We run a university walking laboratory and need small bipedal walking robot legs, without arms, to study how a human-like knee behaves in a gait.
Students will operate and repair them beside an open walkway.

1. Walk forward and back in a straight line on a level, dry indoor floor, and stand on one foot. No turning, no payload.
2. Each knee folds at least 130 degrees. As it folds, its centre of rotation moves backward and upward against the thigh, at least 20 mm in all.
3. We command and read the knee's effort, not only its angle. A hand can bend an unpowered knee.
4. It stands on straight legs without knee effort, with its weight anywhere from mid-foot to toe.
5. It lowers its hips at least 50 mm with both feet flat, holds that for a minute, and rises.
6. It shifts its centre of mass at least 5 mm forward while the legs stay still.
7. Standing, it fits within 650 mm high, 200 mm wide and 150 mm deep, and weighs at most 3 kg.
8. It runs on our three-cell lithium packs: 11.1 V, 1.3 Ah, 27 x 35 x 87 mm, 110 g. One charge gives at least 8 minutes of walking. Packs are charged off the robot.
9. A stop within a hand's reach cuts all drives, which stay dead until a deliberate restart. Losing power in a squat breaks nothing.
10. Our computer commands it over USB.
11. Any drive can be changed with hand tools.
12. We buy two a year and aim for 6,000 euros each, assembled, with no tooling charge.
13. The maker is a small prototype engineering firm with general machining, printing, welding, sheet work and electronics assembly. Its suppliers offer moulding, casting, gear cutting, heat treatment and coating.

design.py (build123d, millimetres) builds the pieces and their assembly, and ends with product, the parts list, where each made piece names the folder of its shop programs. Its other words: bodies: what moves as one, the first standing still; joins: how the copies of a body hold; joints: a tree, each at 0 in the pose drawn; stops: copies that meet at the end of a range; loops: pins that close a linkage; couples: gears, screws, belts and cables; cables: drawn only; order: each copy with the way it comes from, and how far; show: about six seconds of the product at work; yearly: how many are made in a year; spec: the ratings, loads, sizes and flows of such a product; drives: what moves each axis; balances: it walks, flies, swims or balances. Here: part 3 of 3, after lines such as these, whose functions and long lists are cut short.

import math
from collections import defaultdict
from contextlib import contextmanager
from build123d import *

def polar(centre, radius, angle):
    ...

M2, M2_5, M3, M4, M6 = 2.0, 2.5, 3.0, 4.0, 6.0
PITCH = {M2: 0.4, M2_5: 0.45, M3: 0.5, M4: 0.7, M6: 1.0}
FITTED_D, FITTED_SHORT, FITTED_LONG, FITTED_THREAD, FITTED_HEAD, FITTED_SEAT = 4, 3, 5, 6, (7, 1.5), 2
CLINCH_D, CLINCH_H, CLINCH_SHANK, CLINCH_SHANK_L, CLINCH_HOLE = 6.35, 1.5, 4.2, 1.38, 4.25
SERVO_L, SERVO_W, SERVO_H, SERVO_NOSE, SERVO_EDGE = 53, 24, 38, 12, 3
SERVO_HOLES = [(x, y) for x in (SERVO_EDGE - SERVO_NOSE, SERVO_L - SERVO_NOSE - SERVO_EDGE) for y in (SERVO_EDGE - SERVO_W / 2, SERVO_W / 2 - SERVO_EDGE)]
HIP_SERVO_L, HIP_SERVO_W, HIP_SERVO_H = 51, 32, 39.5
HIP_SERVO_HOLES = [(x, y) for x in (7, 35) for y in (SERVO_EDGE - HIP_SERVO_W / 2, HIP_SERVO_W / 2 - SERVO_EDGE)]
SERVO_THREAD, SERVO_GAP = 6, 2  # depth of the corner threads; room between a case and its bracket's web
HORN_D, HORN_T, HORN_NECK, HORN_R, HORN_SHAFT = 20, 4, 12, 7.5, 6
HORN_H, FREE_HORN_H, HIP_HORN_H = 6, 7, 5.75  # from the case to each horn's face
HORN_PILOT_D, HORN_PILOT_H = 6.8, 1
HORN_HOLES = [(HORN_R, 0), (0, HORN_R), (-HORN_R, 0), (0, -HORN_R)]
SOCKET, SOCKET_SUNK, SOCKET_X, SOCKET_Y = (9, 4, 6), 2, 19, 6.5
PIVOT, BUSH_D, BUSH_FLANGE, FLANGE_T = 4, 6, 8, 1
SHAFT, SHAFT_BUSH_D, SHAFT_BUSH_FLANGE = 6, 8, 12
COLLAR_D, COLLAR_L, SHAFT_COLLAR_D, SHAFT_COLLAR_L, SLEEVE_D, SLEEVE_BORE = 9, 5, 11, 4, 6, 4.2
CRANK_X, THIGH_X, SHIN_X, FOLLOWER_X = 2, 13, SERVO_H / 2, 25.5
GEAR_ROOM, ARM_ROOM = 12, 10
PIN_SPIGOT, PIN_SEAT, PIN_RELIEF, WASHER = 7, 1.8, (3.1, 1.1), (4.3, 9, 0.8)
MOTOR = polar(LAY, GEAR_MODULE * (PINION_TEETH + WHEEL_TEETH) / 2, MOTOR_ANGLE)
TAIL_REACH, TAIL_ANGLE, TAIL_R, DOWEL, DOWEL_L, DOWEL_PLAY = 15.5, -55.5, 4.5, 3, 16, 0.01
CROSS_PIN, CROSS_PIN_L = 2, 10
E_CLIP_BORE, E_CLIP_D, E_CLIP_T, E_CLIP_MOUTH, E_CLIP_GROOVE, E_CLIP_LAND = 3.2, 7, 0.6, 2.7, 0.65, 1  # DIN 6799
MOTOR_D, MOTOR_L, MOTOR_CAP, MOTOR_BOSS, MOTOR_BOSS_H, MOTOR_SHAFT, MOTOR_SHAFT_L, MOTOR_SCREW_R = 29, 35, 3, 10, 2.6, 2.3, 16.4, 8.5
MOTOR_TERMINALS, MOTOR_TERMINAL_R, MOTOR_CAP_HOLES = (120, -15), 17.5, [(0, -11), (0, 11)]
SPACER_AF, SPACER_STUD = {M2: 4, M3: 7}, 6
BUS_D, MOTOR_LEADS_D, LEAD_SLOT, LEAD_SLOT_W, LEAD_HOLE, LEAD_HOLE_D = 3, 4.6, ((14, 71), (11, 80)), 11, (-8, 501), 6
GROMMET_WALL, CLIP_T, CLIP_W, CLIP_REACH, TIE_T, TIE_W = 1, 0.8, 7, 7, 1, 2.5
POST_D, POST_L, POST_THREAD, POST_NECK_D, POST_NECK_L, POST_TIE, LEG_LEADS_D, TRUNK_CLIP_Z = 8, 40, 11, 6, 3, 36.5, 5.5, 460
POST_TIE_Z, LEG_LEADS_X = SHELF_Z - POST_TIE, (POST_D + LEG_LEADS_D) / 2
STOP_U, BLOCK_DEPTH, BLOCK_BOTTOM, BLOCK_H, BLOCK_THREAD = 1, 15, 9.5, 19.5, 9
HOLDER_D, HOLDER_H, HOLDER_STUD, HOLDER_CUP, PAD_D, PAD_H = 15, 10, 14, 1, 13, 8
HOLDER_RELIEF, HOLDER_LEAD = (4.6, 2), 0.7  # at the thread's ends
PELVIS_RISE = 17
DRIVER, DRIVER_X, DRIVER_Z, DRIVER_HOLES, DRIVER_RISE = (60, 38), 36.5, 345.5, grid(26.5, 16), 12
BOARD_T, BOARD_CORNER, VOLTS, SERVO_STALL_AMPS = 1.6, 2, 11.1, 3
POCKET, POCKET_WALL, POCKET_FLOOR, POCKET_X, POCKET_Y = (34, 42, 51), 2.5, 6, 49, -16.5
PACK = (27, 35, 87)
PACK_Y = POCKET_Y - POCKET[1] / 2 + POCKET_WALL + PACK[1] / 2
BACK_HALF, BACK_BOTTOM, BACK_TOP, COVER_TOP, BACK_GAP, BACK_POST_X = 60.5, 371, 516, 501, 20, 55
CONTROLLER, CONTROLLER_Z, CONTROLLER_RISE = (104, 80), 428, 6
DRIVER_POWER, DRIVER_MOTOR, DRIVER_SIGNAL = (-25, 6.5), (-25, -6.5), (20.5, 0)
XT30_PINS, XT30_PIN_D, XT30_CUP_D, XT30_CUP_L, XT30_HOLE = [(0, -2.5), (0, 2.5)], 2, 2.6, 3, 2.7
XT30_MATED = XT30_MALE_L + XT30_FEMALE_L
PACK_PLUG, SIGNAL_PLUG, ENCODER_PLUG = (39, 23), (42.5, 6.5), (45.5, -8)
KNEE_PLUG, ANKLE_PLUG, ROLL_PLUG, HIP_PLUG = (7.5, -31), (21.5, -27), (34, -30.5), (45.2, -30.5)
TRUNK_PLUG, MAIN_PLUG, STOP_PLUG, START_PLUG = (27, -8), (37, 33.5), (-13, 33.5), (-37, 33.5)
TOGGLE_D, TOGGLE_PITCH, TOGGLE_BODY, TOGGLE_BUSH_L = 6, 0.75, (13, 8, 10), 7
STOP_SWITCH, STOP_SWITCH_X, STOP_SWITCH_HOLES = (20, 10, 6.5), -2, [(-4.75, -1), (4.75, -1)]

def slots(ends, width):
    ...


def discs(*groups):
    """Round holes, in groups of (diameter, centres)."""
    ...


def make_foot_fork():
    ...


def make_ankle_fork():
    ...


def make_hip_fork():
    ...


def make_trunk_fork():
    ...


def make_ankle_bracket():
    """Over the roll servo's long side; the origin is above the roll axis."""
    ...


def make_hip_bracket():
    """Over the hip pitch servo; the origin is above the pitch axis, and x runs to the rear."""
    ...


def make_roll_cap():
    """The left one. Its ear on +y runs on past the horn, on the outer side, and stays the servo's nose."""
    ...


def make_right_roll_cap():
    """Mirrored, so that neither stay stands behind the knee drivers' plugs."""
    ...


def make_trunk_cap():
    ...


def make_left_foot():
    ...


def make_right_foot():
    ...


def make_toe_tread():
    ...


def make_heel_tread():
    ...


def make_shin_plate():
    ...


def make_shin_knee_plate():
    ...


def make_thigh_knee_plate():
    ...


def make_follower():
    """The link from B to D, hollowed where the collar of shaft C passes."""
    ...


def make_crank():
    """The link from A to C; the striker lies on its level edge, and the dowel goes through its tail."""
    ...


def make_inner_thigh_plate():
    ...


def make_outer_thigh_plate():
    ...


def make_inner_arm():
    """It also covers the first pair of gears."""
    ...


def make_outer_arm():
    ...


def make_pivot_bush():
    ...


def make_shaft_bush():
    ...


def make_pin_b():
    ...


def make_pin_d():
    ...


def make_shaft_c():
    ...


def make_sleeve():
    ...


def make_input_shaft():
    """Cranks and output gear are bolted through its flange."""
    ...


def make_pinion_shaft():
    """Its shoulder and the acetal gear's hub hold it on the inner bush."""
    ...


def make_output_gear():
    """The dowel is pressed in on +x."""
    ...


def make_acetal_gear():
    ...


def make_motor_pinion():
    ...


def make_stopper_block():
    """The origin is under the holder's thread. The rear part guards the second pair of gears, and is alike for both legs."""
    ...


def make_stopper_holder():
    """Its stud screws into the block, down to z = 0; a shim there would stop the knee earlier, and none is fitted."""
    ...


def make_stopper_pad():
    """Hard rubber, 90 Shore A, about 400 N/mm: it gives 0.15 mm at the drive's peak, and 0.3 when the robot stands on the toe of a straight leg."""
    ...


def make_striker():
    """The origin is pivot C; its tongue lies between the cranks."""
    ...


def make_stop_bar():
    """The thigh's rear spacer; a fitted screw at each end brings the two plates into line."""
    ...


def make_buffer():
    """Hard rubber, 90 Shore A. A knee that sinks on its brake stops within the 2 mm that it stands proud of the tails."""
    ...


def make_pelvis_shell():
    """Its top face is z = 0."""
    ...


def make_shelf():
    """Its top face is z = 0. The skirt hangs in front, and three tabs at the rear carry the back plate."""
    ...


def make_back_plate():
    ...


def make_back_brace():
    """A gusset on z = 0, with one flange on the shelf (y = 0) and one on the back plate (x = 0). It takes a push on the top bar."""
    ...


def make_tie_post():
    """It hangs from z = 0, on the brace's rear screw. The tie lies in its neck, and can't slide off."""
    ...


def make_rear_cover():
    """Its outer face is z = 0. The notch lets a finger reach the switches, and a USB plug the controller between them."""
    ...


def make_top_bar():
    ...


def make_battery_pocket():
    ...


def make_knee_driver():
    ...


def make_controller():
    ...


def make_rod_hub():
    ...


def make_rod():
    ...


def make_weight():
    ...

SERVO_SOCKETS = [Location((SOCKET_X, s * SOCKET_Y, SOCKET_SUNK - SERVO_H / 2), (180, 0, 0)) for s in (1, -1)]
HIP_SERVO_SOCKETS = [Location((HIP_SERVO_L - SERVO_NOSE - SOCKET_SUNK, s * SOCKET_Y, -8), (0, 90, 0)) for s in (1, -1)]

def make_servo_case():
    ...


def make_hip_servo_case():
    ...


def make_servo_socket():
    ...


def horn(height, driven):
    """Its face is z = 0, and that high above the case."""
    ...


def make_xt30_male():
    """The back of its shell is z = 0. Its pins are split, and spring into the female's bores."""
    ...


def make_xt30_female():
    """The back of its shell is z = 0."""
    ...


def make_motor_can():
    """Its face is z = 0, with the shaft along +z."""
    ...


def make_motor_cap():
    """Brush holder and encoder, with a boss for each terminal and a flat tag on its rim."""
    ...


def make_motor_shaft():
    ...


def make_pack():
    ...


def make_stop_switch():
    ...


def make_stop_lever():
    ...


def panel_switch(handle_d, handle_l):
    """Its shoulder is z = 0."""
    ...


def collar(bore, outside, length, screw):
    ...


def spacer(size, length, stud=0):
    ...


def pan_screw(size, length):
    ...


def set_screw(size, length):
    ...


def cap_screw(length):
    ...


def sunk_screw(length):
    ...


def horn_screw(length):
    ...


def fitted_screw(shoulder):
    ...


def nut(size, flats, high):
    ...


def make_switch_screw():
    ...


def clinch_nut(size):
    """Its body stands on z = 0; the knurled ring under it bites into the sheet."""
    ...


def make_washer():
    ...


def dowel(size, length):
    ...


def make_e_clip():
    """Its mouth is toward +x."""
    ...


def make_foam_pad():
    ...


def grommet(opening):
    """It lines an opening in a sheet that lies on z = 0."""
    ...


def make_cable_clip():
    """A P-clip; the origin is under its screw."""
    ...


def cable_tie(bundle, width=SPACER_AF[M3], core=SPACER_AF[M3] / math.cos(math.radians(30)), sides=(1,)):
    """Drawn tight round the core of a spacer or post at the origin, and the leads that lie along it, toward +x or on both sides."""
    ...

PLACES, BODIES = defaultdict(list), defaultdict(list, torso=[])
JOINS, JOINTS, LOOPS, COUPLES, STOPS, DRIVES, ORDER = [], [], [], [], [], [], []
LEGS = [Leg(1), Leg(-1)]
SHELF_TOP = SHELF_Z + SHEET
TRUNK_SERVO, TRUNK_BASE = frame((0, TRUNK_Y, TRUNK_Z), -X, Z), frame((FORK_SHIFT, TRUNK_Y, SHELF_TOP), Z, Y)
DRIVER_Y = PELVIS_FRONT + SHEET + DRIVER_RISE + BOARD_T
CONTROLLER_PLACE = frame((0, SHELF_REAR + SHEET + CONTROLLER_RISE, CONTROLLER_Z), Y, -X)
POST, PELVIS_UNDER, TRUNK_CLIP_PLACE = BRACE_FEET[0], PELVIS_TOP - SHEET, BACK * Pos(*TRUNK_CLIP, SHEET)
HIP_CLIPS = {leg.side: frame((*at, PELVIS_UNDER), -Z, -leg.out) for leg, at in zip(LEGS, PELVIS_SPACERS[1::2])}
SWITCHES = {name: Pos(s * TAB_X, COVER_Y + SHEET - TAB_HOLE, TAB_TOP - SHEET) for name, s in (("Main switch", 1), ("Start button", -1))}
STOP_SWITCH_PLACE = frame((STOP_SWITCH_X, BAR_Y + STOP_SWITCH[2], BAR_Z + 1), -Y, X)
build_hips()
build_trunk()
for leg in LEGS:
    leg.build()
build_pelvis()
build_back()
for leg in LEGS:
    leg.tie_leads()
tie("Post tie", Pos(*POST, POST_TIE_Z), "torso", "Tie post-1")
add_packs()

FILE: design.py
# Supply: two packs of 11.1 V and 1.3 Ah, 39 A each. Each feeds its own side through a 25 A fuse and a MOSFET on the controller; they share only their ground.
#   left and right drive rails, 11.1 V, 22.5 and 19.5 A with every drive at its peak:
#     knee driver, limited to 7.5 A: a 10 A fuse, XT30 plugs and a red and a black lead of 18 AWG; from there a pair to the motor
#     hip roll servo, hip pitch servo and, on the left, trunk servo, 1 A rated and 3 A at stall: each a 3.15 A fuse, an XH plug and its own three-wire lead of 22 AWG
#     ankle servos, 2 A rated and 6 A with both stalled: a 6.3 A fuse, a VH plug and a three-wire lead of 20 AWG to the pitch servo, which passes it on to the roll servo
#   logic rail, 5 V, 0.2 A: from the left pack through a 0.5 A fuse, the main switch and a diode
#     knee drivers' inputs and current sense: a five-wire lead each; knee encoders: a four-wire lead each; the servos' bus: the third wire of their leads
# Both MOSFETs hang on a relay that holds itself. The start button pulls it in; the stop switch or the main switch drops it, and the drives stay dead until the next start.
# Each knee driver has a brake relay, which shorts its motor whenever the rail is dead: a bent knee then reaches its buffer at about 200 degrees a second, with 5 MPa in the acetal teeth.
# There are no holding brakes and no fans. The servos read their own potentiometers, each knee finds its zero on the stopper, and the gyro is on the controller.
# A host loads and commands the controller by USB, through the cover's notch. A buzzer warns of low packs, which are charged off the robot by their balance leads.
# Each lead that crosses a hip or the trunk is first tied or clipped to the torso, and its loop from there is at least 9 mm longer than any pose needs.
CABLES = []
RED, DARK = "#b81e22 plastic", "black rubber"


def lead(d, finish, *runs, side=1):
    """A cable through runs of (body, point, point, ...); for the right side it is mirrored."""
    points = [(run[0], Vector(side * p[0], p[1], p[2])) for run in runs for p in run[1:]]
    chords = [b - a for (_, a), (_, b) in zip(points, points[1:])]
    ways = [way.normalized() for way in (chords[0], *(a / a.length ** 2 + b / b.length ** 2 for a, b in zip(chords, chords[1:])), chords[-1])]
    CABLES.append({"d": d, "finish": finish, "through": [[body, [round(v, 2) for v in p], [round(v, 3) for v in way]] for (body, p), way in zip(points, ways)]})


def at_controller(plug, dx=0, dz=0, above=BOARD_T + 2.5):
    return plug[0] + dx, CONTROLLER_PLACE.position.Y + above, CONTROLLER_Z + plug[1] + dz


def at_driver(plug, side, dz):
    """The end of a solder cup on a mated plug, and a point in line with it."""
    return [(DRIVER_X + plug[0], DRIVER_Y + XT30_MATED + XT30_CUP_L + out, DRIVER_Z + side * (plug[1] + dz)) for out in (0, 2)]


def at_post(dx, dy):
    """Down through the post's tie, this far from the middle of a leg's bundle."""
    return [(LEG_LEADS_X + dx, POST[1] + dy, POST_TIE_Z + s * TIE_W) for s in (1, -1)]


def through_clip(place):
    """Along a P-clip's loop, in the way of its y."""
    return [tuple((place * Pos(CLIP_REACH, y, BUS_D / 2 + CLIP_T)).position) for y in (-CLIP_W / 2 - 1, -CLIP_W / 2, CLIP_W / 2, CLIP_W / 2 + 1)]


def at_socket(servo, socket, out=0):
    return tuple((servo * socket * Pos(0, 0, SOCKET[2] + out)).position)


def socket_ends(servo, sockets, order):
    """For each of a servo's two sockets, its mouth and a point in line with it."""
    return sorted(([at_socket(servo, s), at_socket(servo, s, 2)] for s in sockets), key=lambda ends: order(Vector(ends[0])))

def wire_leg(leg, left):
    side = leg.side
    pack_top = (PACK_Y + PACK[1] / 2 - 2, SHELF_TOP + POCKET_FLOOR + PACK[2] - 3)
    for finish, dz, loop in ((RED, 2.5, [(54, 4, 488), (60, 16, 499), (66, 31, 496), (68, 41, 480), (68, 44, 463)]),
                             (DARK, -2.5, [(50, 5, 484), (57, 13, 490), (65, 26, 486), (70, 37, 472), (71, 44, 458)])):
        inward = [(x - 3 * (side < 0), y, z - 10 * (side < 0) * (z > 475)) for x, y, z in loop]
        lead(2.6, finish, ("torso", (POCKET_X + dz, *pack_top), *inward, at_controller(PACK_PLUG, 20, -side * dz), at_controller(PACK_PLUG, 0, -side * dz)), side=side)
        high = side * dz  # the lead of the upper pin lies outside and above the other
        lead(2.2, finish, ("torso", at_controller(KNEE_PLUG, high), at_controller(KNEE_PLUG, high, -22), (9 + high, 44, 363 + high / 2), (14.5, 33, 353 + high),
                           (15, 18, 349 + 3 * side + high), (13.5, 4, DRIVER_Z + 6 * side + high), *at_driver(DRIVER_POWER, side, dz)[::-1]), side=side)
    for finish, d in ((RED, 0), (DARK, 2.5)):  # the balance lead, with its plug tucked behind the pack
        lead(1.4, finish, ("torso", (POCKET_X + 6, pack_top[0], pack_top[1] - 4 - d), (56, 7, 481 - d), (58, 16 - d, 481 - d), (59, 22 - d, 470),
                           (58, 19 - d, 457), (56, 11, 447 + d), (55, 8 + d / 2, 436)), side=side)
    for finish, dz, angle, arch in ((DARK, 2.5, MOTOR_TERMINALS[0], [(7.5, -3, 278), (14.5, -1.5, 268), (21.5, -7.3, 265.4), (29, -7.5, 268.5), (42, -4.5, 276), (56, -3, 269), (61, -2, 258)]),
                                    (RED, -2.5, MOTOR_TERMINALS[1], [(5.5, -2, 274), (14.5, -1, 264), (21.5, -5.7, 264.2), (29, -3.5, 266), (42, 4, 264.5), (57, 10, 261), (62, 19, 248), (62, 22, 237)])):
        motor, post = at_driver(DRIVER_MOTOR, side, dz), at_post(math.copysign(1.1, dz), -1.25)
        x, z = post[0][0], motor[0][2]
        # The right driver is the left one upside down, so its motor plug is the upper one
        rise = [(10 + dz / 5, 1, z + 4.5), (x + 1.5, 3, z + 11.5), (x, 7.5, 361)] if side > 0 else [(10 + dz / 5, 0.5, z + 2), (x + 1.5, 6, 361 - dz / 3)]
        over = [(x, *polar((12.5, 354), 9, a)) for a in (90, 45, 0)]
        terminal = left.point(polar(MOTOR, MOTOR_TERMINAL_R - 1, angle), MOTOR_L - THIGH_X + 0.5)
        lead(2.2, finish, ("torso", *motor, *rise, *over, *post, (x, 19, 333)), (leg.hip, (x, 5, 326), (x, -12, 318), (x, -17, 299)),
             (leg.thigh, *arch, tuple(terminal)), side=side)
    encoder = left.point(polar(MOTOR, MOTOR_D / 2, 75), MOTOR_L - THIGH_X + 1)
    lead(1.6, DARK, ("torso", at_controller(ENCODER_PLUG), at_controller(ENCODER_PLUG, 8.5), (58, 47, 412), (56, 51, 394), (44, 52, 382), (30, 52, 374), (20, 46, 368), (13, 34, 364),
                     (9.5, 25, 358.5), *at_post(1.9, 0.5), (10, 20, 332)), (leg.hip, (10, 5, 324), (10, -10, 316), (10.5, -14, 299)),
         (leg.thigh, (10.5, -1.5, 280), (14.5, 0.5, 266.5), (21.5, -5.9, 266), (29, -4.5, 268.3), (44, 2, 268), (57, 4, 264), (61.5, 7, 255), tuple(encoder)), side=side)
    signal = (DRIVER_X + DRIVER_SIGNAL[0], DRIVER_Y - BOARD_T - 2.5, DRIVER_Z)
    lead(1.5, DARK, ("torso", at_controller(SIGNAL_PLUG), at_controller(SIGNAL_PLUG, 13.5), (63, 45, 426), (63, 44, 388), (62, 44, 374), (56, 46, 369), (48, 49, 368),
                     (43, 47, 362), (49, 40, 355), (55, 8, 346), (63, -10, 340), (70, -20, 338), (73, -27, 341), (70, -29, DRIVER_Z), signal), side=side)
    roll_in, _ = socket_ends(left.hip_roll, SERVO_SOCKETS, lambda p: -p.X)
    hip_in, _ = socket_ends(left.hip_pitch, HIP_SERVO_SOCKETS, lambda p: -p.Z)
    ankle_out, ankle_in = socket_ends(left.ankle_pitch, SERVO_SOCKETS, lambda p: p.Y)
    foot_in, _ = socket_ends(left.ankle_roll, SERVO_SOCKETS, lambda p: -p.Z)
    lead(BUS_D, DARK, ("torso", at_controller(ROLL_PLUG), at_controller(ROLL_PLUG, 0, -13), (34.5, 47, 372), (35.5, 46, 360), *roll_in[::-1]), side=side)
    swing = 0 if side > 0 else -8  # the right leg's hip loop lies closer
    lead(BUS_D, DARK, ("torso", at_controller(HIP_PLUG), at_controller(HIP_PLUG, 0, -13), (43.5, 45, 370), (47.5, 40, 363.5), *through_clip(HIP_CLIPS[1])[::-1],
                       (54, 9.5, 360), (60.5, 5.5, 348.5), (68, 8, 337)),
         (leg.hip, (74 + swing / 4, 15, 323), (76 + swing, 25, 309), (74 + swing / 2, 33, 297), (68, 44, 299), (hip_in[0][0] + 8, 52, hip_in[0][2] - 3), *hip_in[::-1]), side=side)
    # To the ankle: through the post's tie, round the hip's axis on the inner side, through the clip, beside the knee and in at the shin's window
    lead(BUS_D, DARK, ("torso", at_controller(ANKLE_PLUG), at_controller(ANKLE_PLUG, 0, -17), (17.5, 41.5, 374), (11, 33, 367.5), (7, 26, 360), *at_post(-0.3, 1.25), (6.5, 22, 331)),
         (leg.hip, (6.5, 8, 321), (6.5, -7, 313), (7.5, -8, 296)),
         (leg.thigh, (9, 6, 282), (11, 18, 263), (11.7, 22, 247), (11.7, 22, 239), (7.5, 22, 215), (6, 18, 188)),
         (leg.shin, (6.5, 13, 162), (12, 11.5, 146), (22, 16, 141.5), (30, 20.3, 143), (35, 20.3, 143), (43, 21, 137.5), (52, 25.5, 130), (63, 25, 122), (68, 11, 110), (71, 7, 92),
          *ankle_in[::-1]), side=side)
    # From the pitch servo to the roll servo, alike on both legs; its slack lies in a wide bow behind the ankle
    lead(BUS_D, DARK, (leg.shin, *ankle_out, (78, -1, 82), (80, 12, 75)), (leg.ankle, (69, 33, 63), (60, 42, 52), (50, 35, 40), *foot_in[::-1]), side=side)


for leg in LEGS:
    wire_leg(leg, LEGS[0])
trunk_in, _ = socket_ends(TRUNK_SERVO, SERVO_SOCKETS, lambda p: -p.Y)
# The trunk's loop is still slack when the unpowered mast has fallen right forward, to 120 degrees
lead(BUS_D, DARK, ("torso", at_controller(TRUNK_PLUG, above=-1), at_controller(TRUNK_PLUG, above=-10), (27, 23, 423), (27, 20.5, 431), (27, 26.5, 443), *through_clip(TRUNK_CLIP_PLACE),
                   (27, 30.5, 475), (27, 25, 484), (27, 14, 485), (27.5, 7.5, 475), (28.5, 7, 456)), ("trunk", (29.5, 0, 438), *trunk_in[::-1]))
for finish, dx, last, terminal in ((RED, 1, [(-8, 25, 508), (-9, 23, 518), (-13, 20, 521), (-16.5, 17, 516)], (-STOP_SWITCH[0] / 2, 0)),
                                   (DARK, -1, [(-2, 22, 501)], (6, -STOP_SWITCH[1] / 2))):
    for plug, place in zip((MAIN_PLUG, START_PLUG), SWITCHES.values()):
        x, y, z = (place * Pos(4 * dx, 0, -TOGGLE_BODY[2] - 3)).position
        lead(1.2, finish, ("torso", at_controller(plug, dx), at_controller(plug, dx, 10), (0.9 * plug[0], y + 3 + dx, z + 1), (x + math.copysign(4, x), y + 3 + dx, z - 1), (x, y, z)))
    lead(1.2, finish, ("torso", at_controller(STOP_PLUG, dx), at_controller(STOP_PLUG, dx, 11), (-8 + dx, 40, 492), (-8 + dx, 37, 500), (-8 + dx, 30, 501.5), *last,
                       tuple((STOP_SWITCH_PLACE * Pos(*terminal, STOP_SWITCH[2] / 2)).position)))


def copies(name, piece):
    return [place * piece for place in PLACES[name]]


if __name__ == "__main__":
    assembly = Compound(children=[
        *copies("Shelf", make_shelf()),  # Shelf
        *copies("Roll cap", make_roll_cap()),  # Roll cap
        *copies("Right roll cap", make_right_roll_cap()),  # Right roll cap
        *copies("Pelvis shell", make_pelvis_shell()),  # Pelvis shell
        *copies("Knee driver", make_knee_driver()),  # Knee driver
        *copies("Trunk fork", make_trunk_fork()),  # Trunk fork
        *copies("Trunk cap", make_trunk_cap()),  # Trunk cap
        *copies("Rod hub", make_rod_hub()),  # Rod hub
        *copies("Rod", make_rod()),  # Rod
        *copies("Weight", make_weight()),  # Weight
        *copies("Battery pocket", make_battery_pocket()),  # Battery pocket
        *copies("Back plate", make_back_plate()),  # Back plate
        *copies("Back brace", make_back_brace()),  # Back brace
        *copies("Tie post", make_tie_post()),  # Tie post
        *copies("Top bar", make_top_bar()),  # Top bar
        *copies("Controller", make_controller()),  # Controller
        *copies("Rear cover", make_rear_cover()),  # Rear cover
        *copies("Hip fork", make_hip_fork()),  # Hip fork
        *copies("Hip bracket", make_hip_bracket()),  # Hip bracket
        *copies("Inner arm", make_inner_arm()),  # Inner arm
        *copies("Outer arm", make_outer_arm()),  # Outer arm
        *copies("Inner thigh plate", make_inner_thigh_plate()),  # Inner thigh plate
        *copies("Outer thigh plate", make_outer_thigh_plate()),  # Outer thigh plate
        *copies("Thigh knee plate", make_thigh_knee_plate()),  # Thigh knee plate
        *copies("Stopper block", make_stopper_block()),  # Stopper block
        *copies("Stopper holder", make_stopper_holder()),  # Stopper holder
        *copies("Stopper pad", make_stopper_pad()),  # Stopper pad
        *copies("Motor pinion", make_motor_pinion()),  # Motor pinion
        *copies("Acetal gear", make_acetal_gear()),  # Acetal gear
        *copies("Pinion shaft", make_pinion_shaft()),  # Pinion shaft
        *copies("Output gear", make_output_gear()),  # Output gear
        *copies("Input shaft", make_input_shaft()),  # Input shaft
        *copies("Crank", make_crank()),  # Crank
        *copies("Striker", make_striker()),  # Striker
        *copies("Stop bar", make_stop_bar()),  # Stop bar
        *copies("Buffer", make_buffer()),  # Buffer
        *copies("Follower", make_follower()),  # Follower
        *copies("Pin B", make_pin_b()),  # Pin B
        *copies("Pin D", make_pin_d()),  # Pin D
        *copies("Shaft C", make_shaft_c()),  # Shaft C
        *copies("Sleeve", make_sleeve()),  # Sleeve
        *copies("Pivot bush", make_pivot_bush()),  # Pivot bush
        *copies("Shaft bush", make_shaft_bush()),  # Shaft bush
        *copies("Shin knee plate", make_shin_knee_plate()),  # Shin knee plate
        *copies("Shin plate", make_shin_plate()),  # Shin plate
        *copies("Ankle fork", make_ankle_fork()),  # Ankle fork
        *copies("Ankle bracket", make_ankle_bracket()),  # Ankle bracket
        *copies("Foot fork", make_foot_fork()),  # Foot fork
        *copies("Left foot", make_left_foot()),  # Left foot
        *copies("Right foot", make_right_foot()),  # Right foot
        *copies("Toe tread", make_toe_tread()),  # Toe tread
        *copies("Heel tread", make_heel_tread()),  # Heel tread
        *copies("Servo case", make_servo_case()),  # Servo case
        *copies("Hip servo case", make_hip_servo_case()),  # Hip servo case
        *copies("Servo socket", make_servo_socket()),  # Servo socket
        *copies("XT30 male", make_xt30_male()),  # XT30 male
        *copies("XT30 female", make_xt30_female()),  # XT30 female
        *copies("Motor can", make_motor_can()),  # Motor can
        *copies("Motor cap", make_motor_cap()),  # Motor cap
        *copies("Motor shaft", make_motor_shaft()),  # Motor shaft
        *copies("Stop switch", make_stop_switch()),  # Stop switch
        *copies("Stop lever", make_stop_lever()),  # Stop lever
        *copies("Cross pin", dowel(CROSS_PIN, CROSS_PIN_L)),  # Cross pin
        *copies("Dowel", dowel(DOWEL, DOWEL_L)),  # Dowel
        *copies("E-clip", make_e_clip()),  # E-clip
        *copies("Hip servo socket", make_servo_socket()),  # Hip servo socket
        *copies("Servo horn", horn(HORN_H, True)),  # Servo horn
        *copies("Servo free horn", horn(FREE_HORN_H, False)),  # Servo free horn
        *copies("Hip servo horn", horn(HIP_HORN_H, True)),  # Hip servo horn
        *copies("Hip servo free horn", horn(HIP_HORN_H, False)),  # Hip servo free horn
        *copies("Battery pack", make_pack()),  # Battery pack
        *copies("Main switch", panel_switch(3, 9)),  # Main switch
        *copies("Start button", panel_switch(4, 5)),  # Start button
        *copies("Pivot collar", collar(PIVOT, COLLAR_D, COLLAR_L, M3)),  # Pivot collar
        *copies("Shaft collar", collar(SHAFT, SHAFT_COLLAR_D, SHAFT_COLLAR_L, M2_5)),  # Shaft collar
        *copies("Spacer M3x10", spacer(M3, ARM_ROOM)),  # Spacer M3x10
        *copies("Spacer M3x12", spacer(M3, GEAR_ROOM)),  # Spacer M3x12
        *copies("Spacer M3x17", spacer(M3, PELVIS_RISE)),  # Spacer M3x17
        *copies("Spacer M3x20", spacer(M3, BACK_GAP)),  # Spacer M3x20
        *copies("Spacer M3x26", spacer(M3, 2 * THIGH_X)),  # Spacer M3x26
        *copies("Spacer M3x38", spacer(M3, SERVO_H)),  # Spacer M3x38
        *copies("Spacer M2x6", spacer(M2, CONTROLLER_RISE)),  # Spacer M2x6
        *copies("Spacer M2x12", spacer(M2, DRIVER_RISE)),  # Spacer M2x12
        *copies("Stud spacer M3x20", spacer(M3, BACK_GAP, stud=SPACER_STUD)),  # Stud spacer M3x20
        *copies("Screw M2x4", pan_screw(M2, 4)),  # Screw M2x4
        *copies("Screw M2x6", pan_screw(M2, 6)),  # Screw M2x6
        *copies("Screw M2.5x5", pan_screw(M2_5, 5)),  # Screw M2.5x5
        *copies("Screw M3x5", pan_screw(M3, 5)),  # Screw M3x5
        *copies("Screw M3x6", pan_screw(M3, 6)),  # Screw M3x6
        *copies("Screw M3x8", pan_screw(M3, 8)),  # Screw M3x8
        *copies("Screw M3x12", pan_screw(M3, 12)),  # Screw M3x12
        *copies("Fitted screw 4x3", fitted_screw(FITTED_SHORT)),  # Fitted screw 4x3
        *copies("Fitted screw 4x5", fitted_screw(FITTED_LONG)),  # Fitted screw 4x5
        *copies("Set screw M2.5x3", set_screw(M2_5, 3)),  # Set screw M2.5x3
        *copies("Set screw M3x2.5", set_screw(M3, 2.5)),  # Set screw M3x2.5
        *copies("Set screw M3x3", set_screw(M3, 3)),  # Set screw M3x3
        *copies("Set screw M3x8", set_screw(M3, 8)),  # Set screw M3x8
        *copies("Cap screw M2.5x14", cap_screw(14)),  # Cap screw M2.5x14
        *copies("Sunk screw M3x6", sunk_screw(6)),  # Sunk screw M3x6
        *copies("Horn screw", horn_screw(6)),  # Horn screw
        *copies("Switch screw", make_switch_screw()),  # Switch screw
        *copies("Washer M4", make_washer()),  # Washer M4
        *copies("Nut M2", nut(M2, 4, 1.6)),  # Nut M2
        *copies("Nut M3", nut(M3, 5.5, 2.4)),  # Nut M3
        *copies("Nut M4", nut(M4, 7, 3.2)),  # Nut M4
        *copies("Clinch nut M2", clinch_nut(M2)),  # Clinch nut M2
        *copies("Clinch nut M3", clinch_nut(M3)),  # Clinch nut M3
        *copies("Switch nut", nut(TOGGLE_D, 10, 3.2)),  # Switch nut
        *copies("Foam pad", make_foam_pad()),  # Foam pad
        *copies("Slot grommet", grommet(slots([LEAD_SLOT], LEAD_SLOT_W))),  # Slot grommet
        *copies("Round grommet", grommet(discs((LEAD_HOLE_D, [(0, 0)])))),  # Round grommet
        *copies("Cable clip", make_cable_clip()),  # Cable clip
        *copies("Motor lead tie", cable_tie(MOTOR_LEADS_D)),  # Motor lead tie
        *copies("Bus tie", cable_tie(BUS_D)),  # Bus tie
        *copies("Post tie", cable_tie(LEG_LEADS_D, POST_D, POST_NECK_D, (1, -1))),  # Post tie
    ])


def made(name, material, finish, *threads):
    return {name: {"folder": name.lower().replace(" ", "_"), "material": material, "finish": finish, **({"threads": [t for group in threads for t in group]} if threads else {})}}


def bought(name, sold_as, material, finish, grams, *threads):
    return {name: {"bought": sold_as, "material": material, "finish": finish, "grams": grams, **({"threads": [t for group in threads for t in group]} if threads else {})}}


def tapped(size, holes, z0, z1):
    return [{"male": False, "d": size, "pitch": PITCH[size], "from": [x, y, z0], "to": [x, y, z1]} for x, y in holes]


def tapped_across(size, z, r0, r1):
    return [{"male": False, "d": size, "pitch": PITCH[size], "from": [r1, 0, z], "to": [r0, 0, z]}]


def stud(size, z0, z1):
    return [{**tapped(size, CENTRE, z0, z1)[0], "male": True}]


def servo_unit(kind, sold_as, grams, height, holes, horn_finish):
    corners = [tapped(M2, holes, s * height / 2, s * (height / 2 - SERVO_THREAD)) for s in (1, -1)]
    rim = tapped(M2, HORN_HOLES, 0, -HORN_T)
    material = "aluminium 6061-T6" if horn_finish == "aluminium" else "PA6-GF30"
    return (bought(f"{kind} case", sold_as, "PA6-GF30", "#25272a plastic", grams - 4, *corners)
            | bought(f"{kind} horn", sold_as, material, horn_finish, 3.6, rim, tapped(M3, CENTRE, HORN_PILOT_H, HORN_PILOT_H - 8))
            | bought(f"{kind} socket", sold_as, "PA6", "white plastic", 0.2)
            | bought(f"{kind} free horn", f"idler horn 20 mm for the {kind.lower()}'s rear boss", material, horn_finish, 1.6, rim))


def hex_spacer(size, length, kind="acetal", grams=None):
    name, (material, finish) = f"M{size:g}x{length}", ("brass C360", "brass") if kind == "brass" else (POM, WHITE)
    return bought(f"Spacer {name}", f"hexagon spacer {name}, {SPACER_AF[size]} across flats, tapped, {kind}", material, finish,
                  grams or round(length * (0.05 if size == M3 else 0.015), 2), tapped(size, CENTRE, 0, length))


CENTRE = [(0, 0)]
AL_SHEET, AL_PLATE, AL_BAR, POM, STAINLESS = "aluminium 5052-H32", "aluminium 7075-T6", "aluminium 6061-T6", "acetal (POM)", "stainless steel 303"
BARE, WHITE, BLACK, ZINC = "aluminium", "white plastic", "blackened steel", "zinc steel"
KNEE_MOTOR = "DC motor 29 x 38 mm, 12 V 25 W, 14 A at stall, with knurled shaft and magnetic encoder"
LEVER_SWITCH = "micro switch with roller lever, 30 V 3 A"
STANDARDS = [("Screw ", "ISO7045", ZINC), ("Set screw", "ISO4026", BLACK), ("Cap screw", "ISO4762", BLACK), ("Nut", "ISO4032", ZINC), ("Washer", "ISO7089", ZINC)]
PIECES = {}
for entry in [
    *[made(n, AL_SHEET, BARE) for n in ("Foot fork", "Ankle fork", "Hip fork", "Trunk fork", "Ankle bracket", "Hip bracket", "Roll cap", "Right roll cap", "Trunk cap",
                                        "Shin plate", "Inner thigh plate", "Outer thigh plate", "Inner arm", "Outer arm", "Pelvis shell", "Shelf", "Back plate", "Back brace", "Rear cover", "Top bar")],
    *[made(n, AL_PLATE, BARE) for n in ("Shin knee plate", "Thigh knee plate", "Follower", "Crank")],
    *[made(n, POM, WHITE) for n in ("Battery pocket", "Acetal gear")],
    *[made(n, "ABS", WHITE) for n in ("Left foot", "Right foot")],  # it takes the treads' glue
    *[made(n, STAINLESS, "stainless steel", stud(M4, -PIN_SEAT - PIN_RELIEF[1], -PIN_SPIGOT)) for n in ("Pin B", "Pin D")],
    made("Input shaft", STAINLESS, "stainless steel"),
    made("Shaft C", "stainless steel 420", "stainless steel"),
    *[made(n, "phosphor bronze", "bronze") for n in ("Pivot bush", "Shaft bush")],
    made("Pinion shaft", "alloy steel 42CrMo4", "steel"),
    made("Output gear", AL_PLATE, "#77756c anodised aluminium"),
    *[made(n, AL_BAR, BARE) for n in ("Sleeve", "Striker", "Stop bar", "Rod", "Tie post")],
    *[made(n, "FR4", "green") for n in ("Knee driver", "Controller")],
    made("Motor pinion", "brass C360", "brass"),
    made("Stopper block", POM, WHITE, tapped(M6, CENTRE, 0, BLOCK_H)),
    made("Stopper holder", AL_BAR, BARE, stud(M6, HOLDER_RELIEF[1], HOLDER_STUD)),
    *[made(n, "rubber NBR", "black rubber") for n in ("Stopper pad", "Buffer")],  # 90 Shore A; it bears the knee's grease
    *[made(n, "rubber NR", "black rubber") for n in ("Toe tread", "Heel tread")],
    made("Rod hub", AL_BAR, "#202022 anodised aluminium"),
    made("Weight", "free-cutting steel 11SMnPb30", BLACK),
    servo_unit("Servo", "robot servo KRS-4014HV class, 9 to 12 V, 4 N m, serial bus", 65, SERVO_H, SERVO_HOLES, "black plastic"),
    servo_unit("Hip servo", "robot servo KRS-6003HV class, 9 to 12 V, 6.5 N m, serial bus", 103, HIP_SERVO_H, HIP_SERVO_HOLES, "aluminium"),
    bought("Motor can", KNEE_MOTOR, "steel DC01", ZINC, 70, tapped(M2_5, [(s * MOTOR_SCREW_R, 0) for s in (1, -1)], 0, -5)),
    bought("Motor cap", KNEE_MOTOR, "PA6-GF30", "black plastic", 4),
    bought("Motor shaft", KNEE_MOTOR, "stainless steel 420", "steel", 0.9),
    *[bought(f"XT30 {half}", f"XT30U {half} connector, 15 A", "PA6", "#f0c419 plastic", 0.9) for half in ("male", "female")],
    bought("Battery pack", "lithium polymer battery 3S 11.1 V 1300 mAh 30C with protection board and thermistor", "PVC", "#2448b0 plastic", 110),
    bought("Stop switch", LEVER_SWITCH, "PBT-GF30", "black plastic", 1.6),
    bought("Stop lever", LEVER_SWITCH, "stainless steel 304", "steel", 0.4),
    bought("Pivot collar", "set collar 4 x 9 x 5", "steel C45", BLACK, 1.8, tapped_across(M3, COLLAR_L / 2, PIVOT / 2, COLLAR_D / 2)),
    bought("Shaft collar", "set collar 6 x 11 x 4", "steel C45", BLACK, 2.0, tapped_across(M2_5, SHAFT_COLLAR_L / 2, SHAFT / 2, SHAFT_COLLAR_D / 2)),
    *[hex_spacer(M3, n) for n in (PELVIS_RISE, BACK_GAP, 2 * THIGH_X, SERVO_H)],
    hex_spacer(M2, DRIVER_RISE),
    hex_spacer(M2, CONTROLLER_RISE, "brass", 0.55),
    *[hex_spacer(M3, n, "acetal with brass insert", n / 10) for n in (ARM_ROOM, GEAR_ROOM)],
    bought(f"Stud spacer M3x{BACK_GAP}", "hexagon spacer M3x20, acetal with brass stud", POM, WHITE, 1.5, tapped(M3, CENTRE, BACK_GAP, BACK_GAP / 2), stud(M3, 0, -SPACER_STUD)),
    *[bought(f"Clinch nut M{size:g}", f"self-clinching nut S-M{size:g}-2", "steel C45", ZINC, 0.4, tapped(size, CENTRE, CLINCH_H, -CLINCH_SHANK_L)) for size in (M2, M3)],
    bought("Sunk screw M3x6", "countersunk socket screw M3 x 6, ISO 10642, with a dry nylon patch to DIN 267-28", "bolt steel 23MnB4", ZINC, 0.4, stud(M3, -1.9, -6)),
    bought("Switch screw", "countersunk screw M2 x 10, ISO 7046", "cold-heading steel C10C", ZINC, 0.25, stud(M2, -1.2, -10)),
    *[bought(f"Fitted screw {FITTED_D}x{n}", f"shoulder screw with low head, shoulder {FITTED_D} x {n}, thread M3 x {FITTED_THREAD}", STAINLESS, "stainless steel", grams,
             stud(M3, -n, -n - FITTED_THREAD)) for n, grams in ((FITTED_SHORT, 1.0), (FITTED_LONG, 1.2))],
    {"Cross pin": {"bought": f"ISO2338 {CROSS_PIN}x{CROSS_PIN_L}"}, "Dowel": {"bought": f"ISO2338 {DOWEL}x{DOWEL_L}"}, "E-clip": {"bought": f"DIN6799 {E_CLIP_BORE}"}},
    bought("Foam pad", "self-adhesive EPDM foam tape, 15 wide and 3 thick", "foam", "black rubber", 0.2),
    bought("Slot grommet", "oval grommet for a slot 11 wide in 1.5 sheet", "rubber", "black rubber", 0.3),
    bought("Round grommet", "grommet for a hole of 6 in 1.5 sheet", "rubber", "black rubber", 0.1),
    bought("Cable clip", "nylon P-clip for a 3 mm cable and an M3 screw", "PA6", WHITE, 0.2),
    *[bought(n, "nylon cable tie 2.5 wide", "PA6", WHITE, 0.15) for n in ("Motor lead tie", "Bus tie", "Post tie")],
    *[{n: {"bought": f"{standard} {n.split()[-1]}", "finish": finish}} for kind, standard, finish in STANDARDS for n in PLACES if n.startswith(kind)],
    {"Horn screw": {"bought": "ISO7380 M3x6", "finish": ZINC}, "Switch nut": {"bought": "ISO4035 M6x0.75"}},
    *[bought(n, sold_as, "PA6-GF30", "steel", 4, [{**stud(M6, TOGGLE_BUSH_L, 0)[0], "pitch": TOGGLE_PITCH}])
      for n, sold_as in (("Main switch", "toggle switch, 30 V 6 A"), ("Start button", "momentary push button, 30 V 1 A"))],
]:
    PIECES |= entry


def pose(seconds, trunk=0, lean=0, **legs):
    """Each leg is (hip pitch, crank, ankle pitch); lean rolls hips and ankles together."""
    move = {"trunk": trunk}
    for name, side in (("left", 1), ("right", -1)):
        hip, crank, ankle = legs.get(name, (0, 0, 0))
        move |= {f"{name} hip pitch": hip, f"{name} knee": crank, f"{name} ankle pitch": ankle, f"{name} hip roll": side * lean, f"{name} ankle roll": -side * lean}
    return {"move": move, "seconds": seconds}


SQUAT, LIFT, REACH, PUSH = (-58, 75, -47), (-48, 50, -32), (-24, 3, 16), (8, 8, -27)
product = {
    "name": "Small biped with crossed four-bar knees",
    "yearly": 2,
    "pieces": PIECES,
    "bodies": dict(BODIES),
    "joins": JOINS,
    "joints": JOINTS,
    "loops": LOOPS,
    "couples": COUPLES,
    "stops": STOPS,
    "drives": DRIVES,
    "balances": True,
    "cables": CABLES,
    "order": ORDER,
    "show": [pose(1.1, trunk=35, left=SQUAT, right=SQUAT), pose(0.9),
             pose(0.7, trunk=10, lean=7, left=LIFT), pose(0.6, trunk=18, left=REACH, right=PUSH),
             pose(0.7, trunk=10, lean=-7, right=LIFT), pose(0.6, trunk=18, left=PUSH, right=REACH),
             pose(0.7, trunk=10, lean=7, left=LIFT), pose(0.7)],
    "spec": {"grams": 2200, "volts": VOLTS},
}
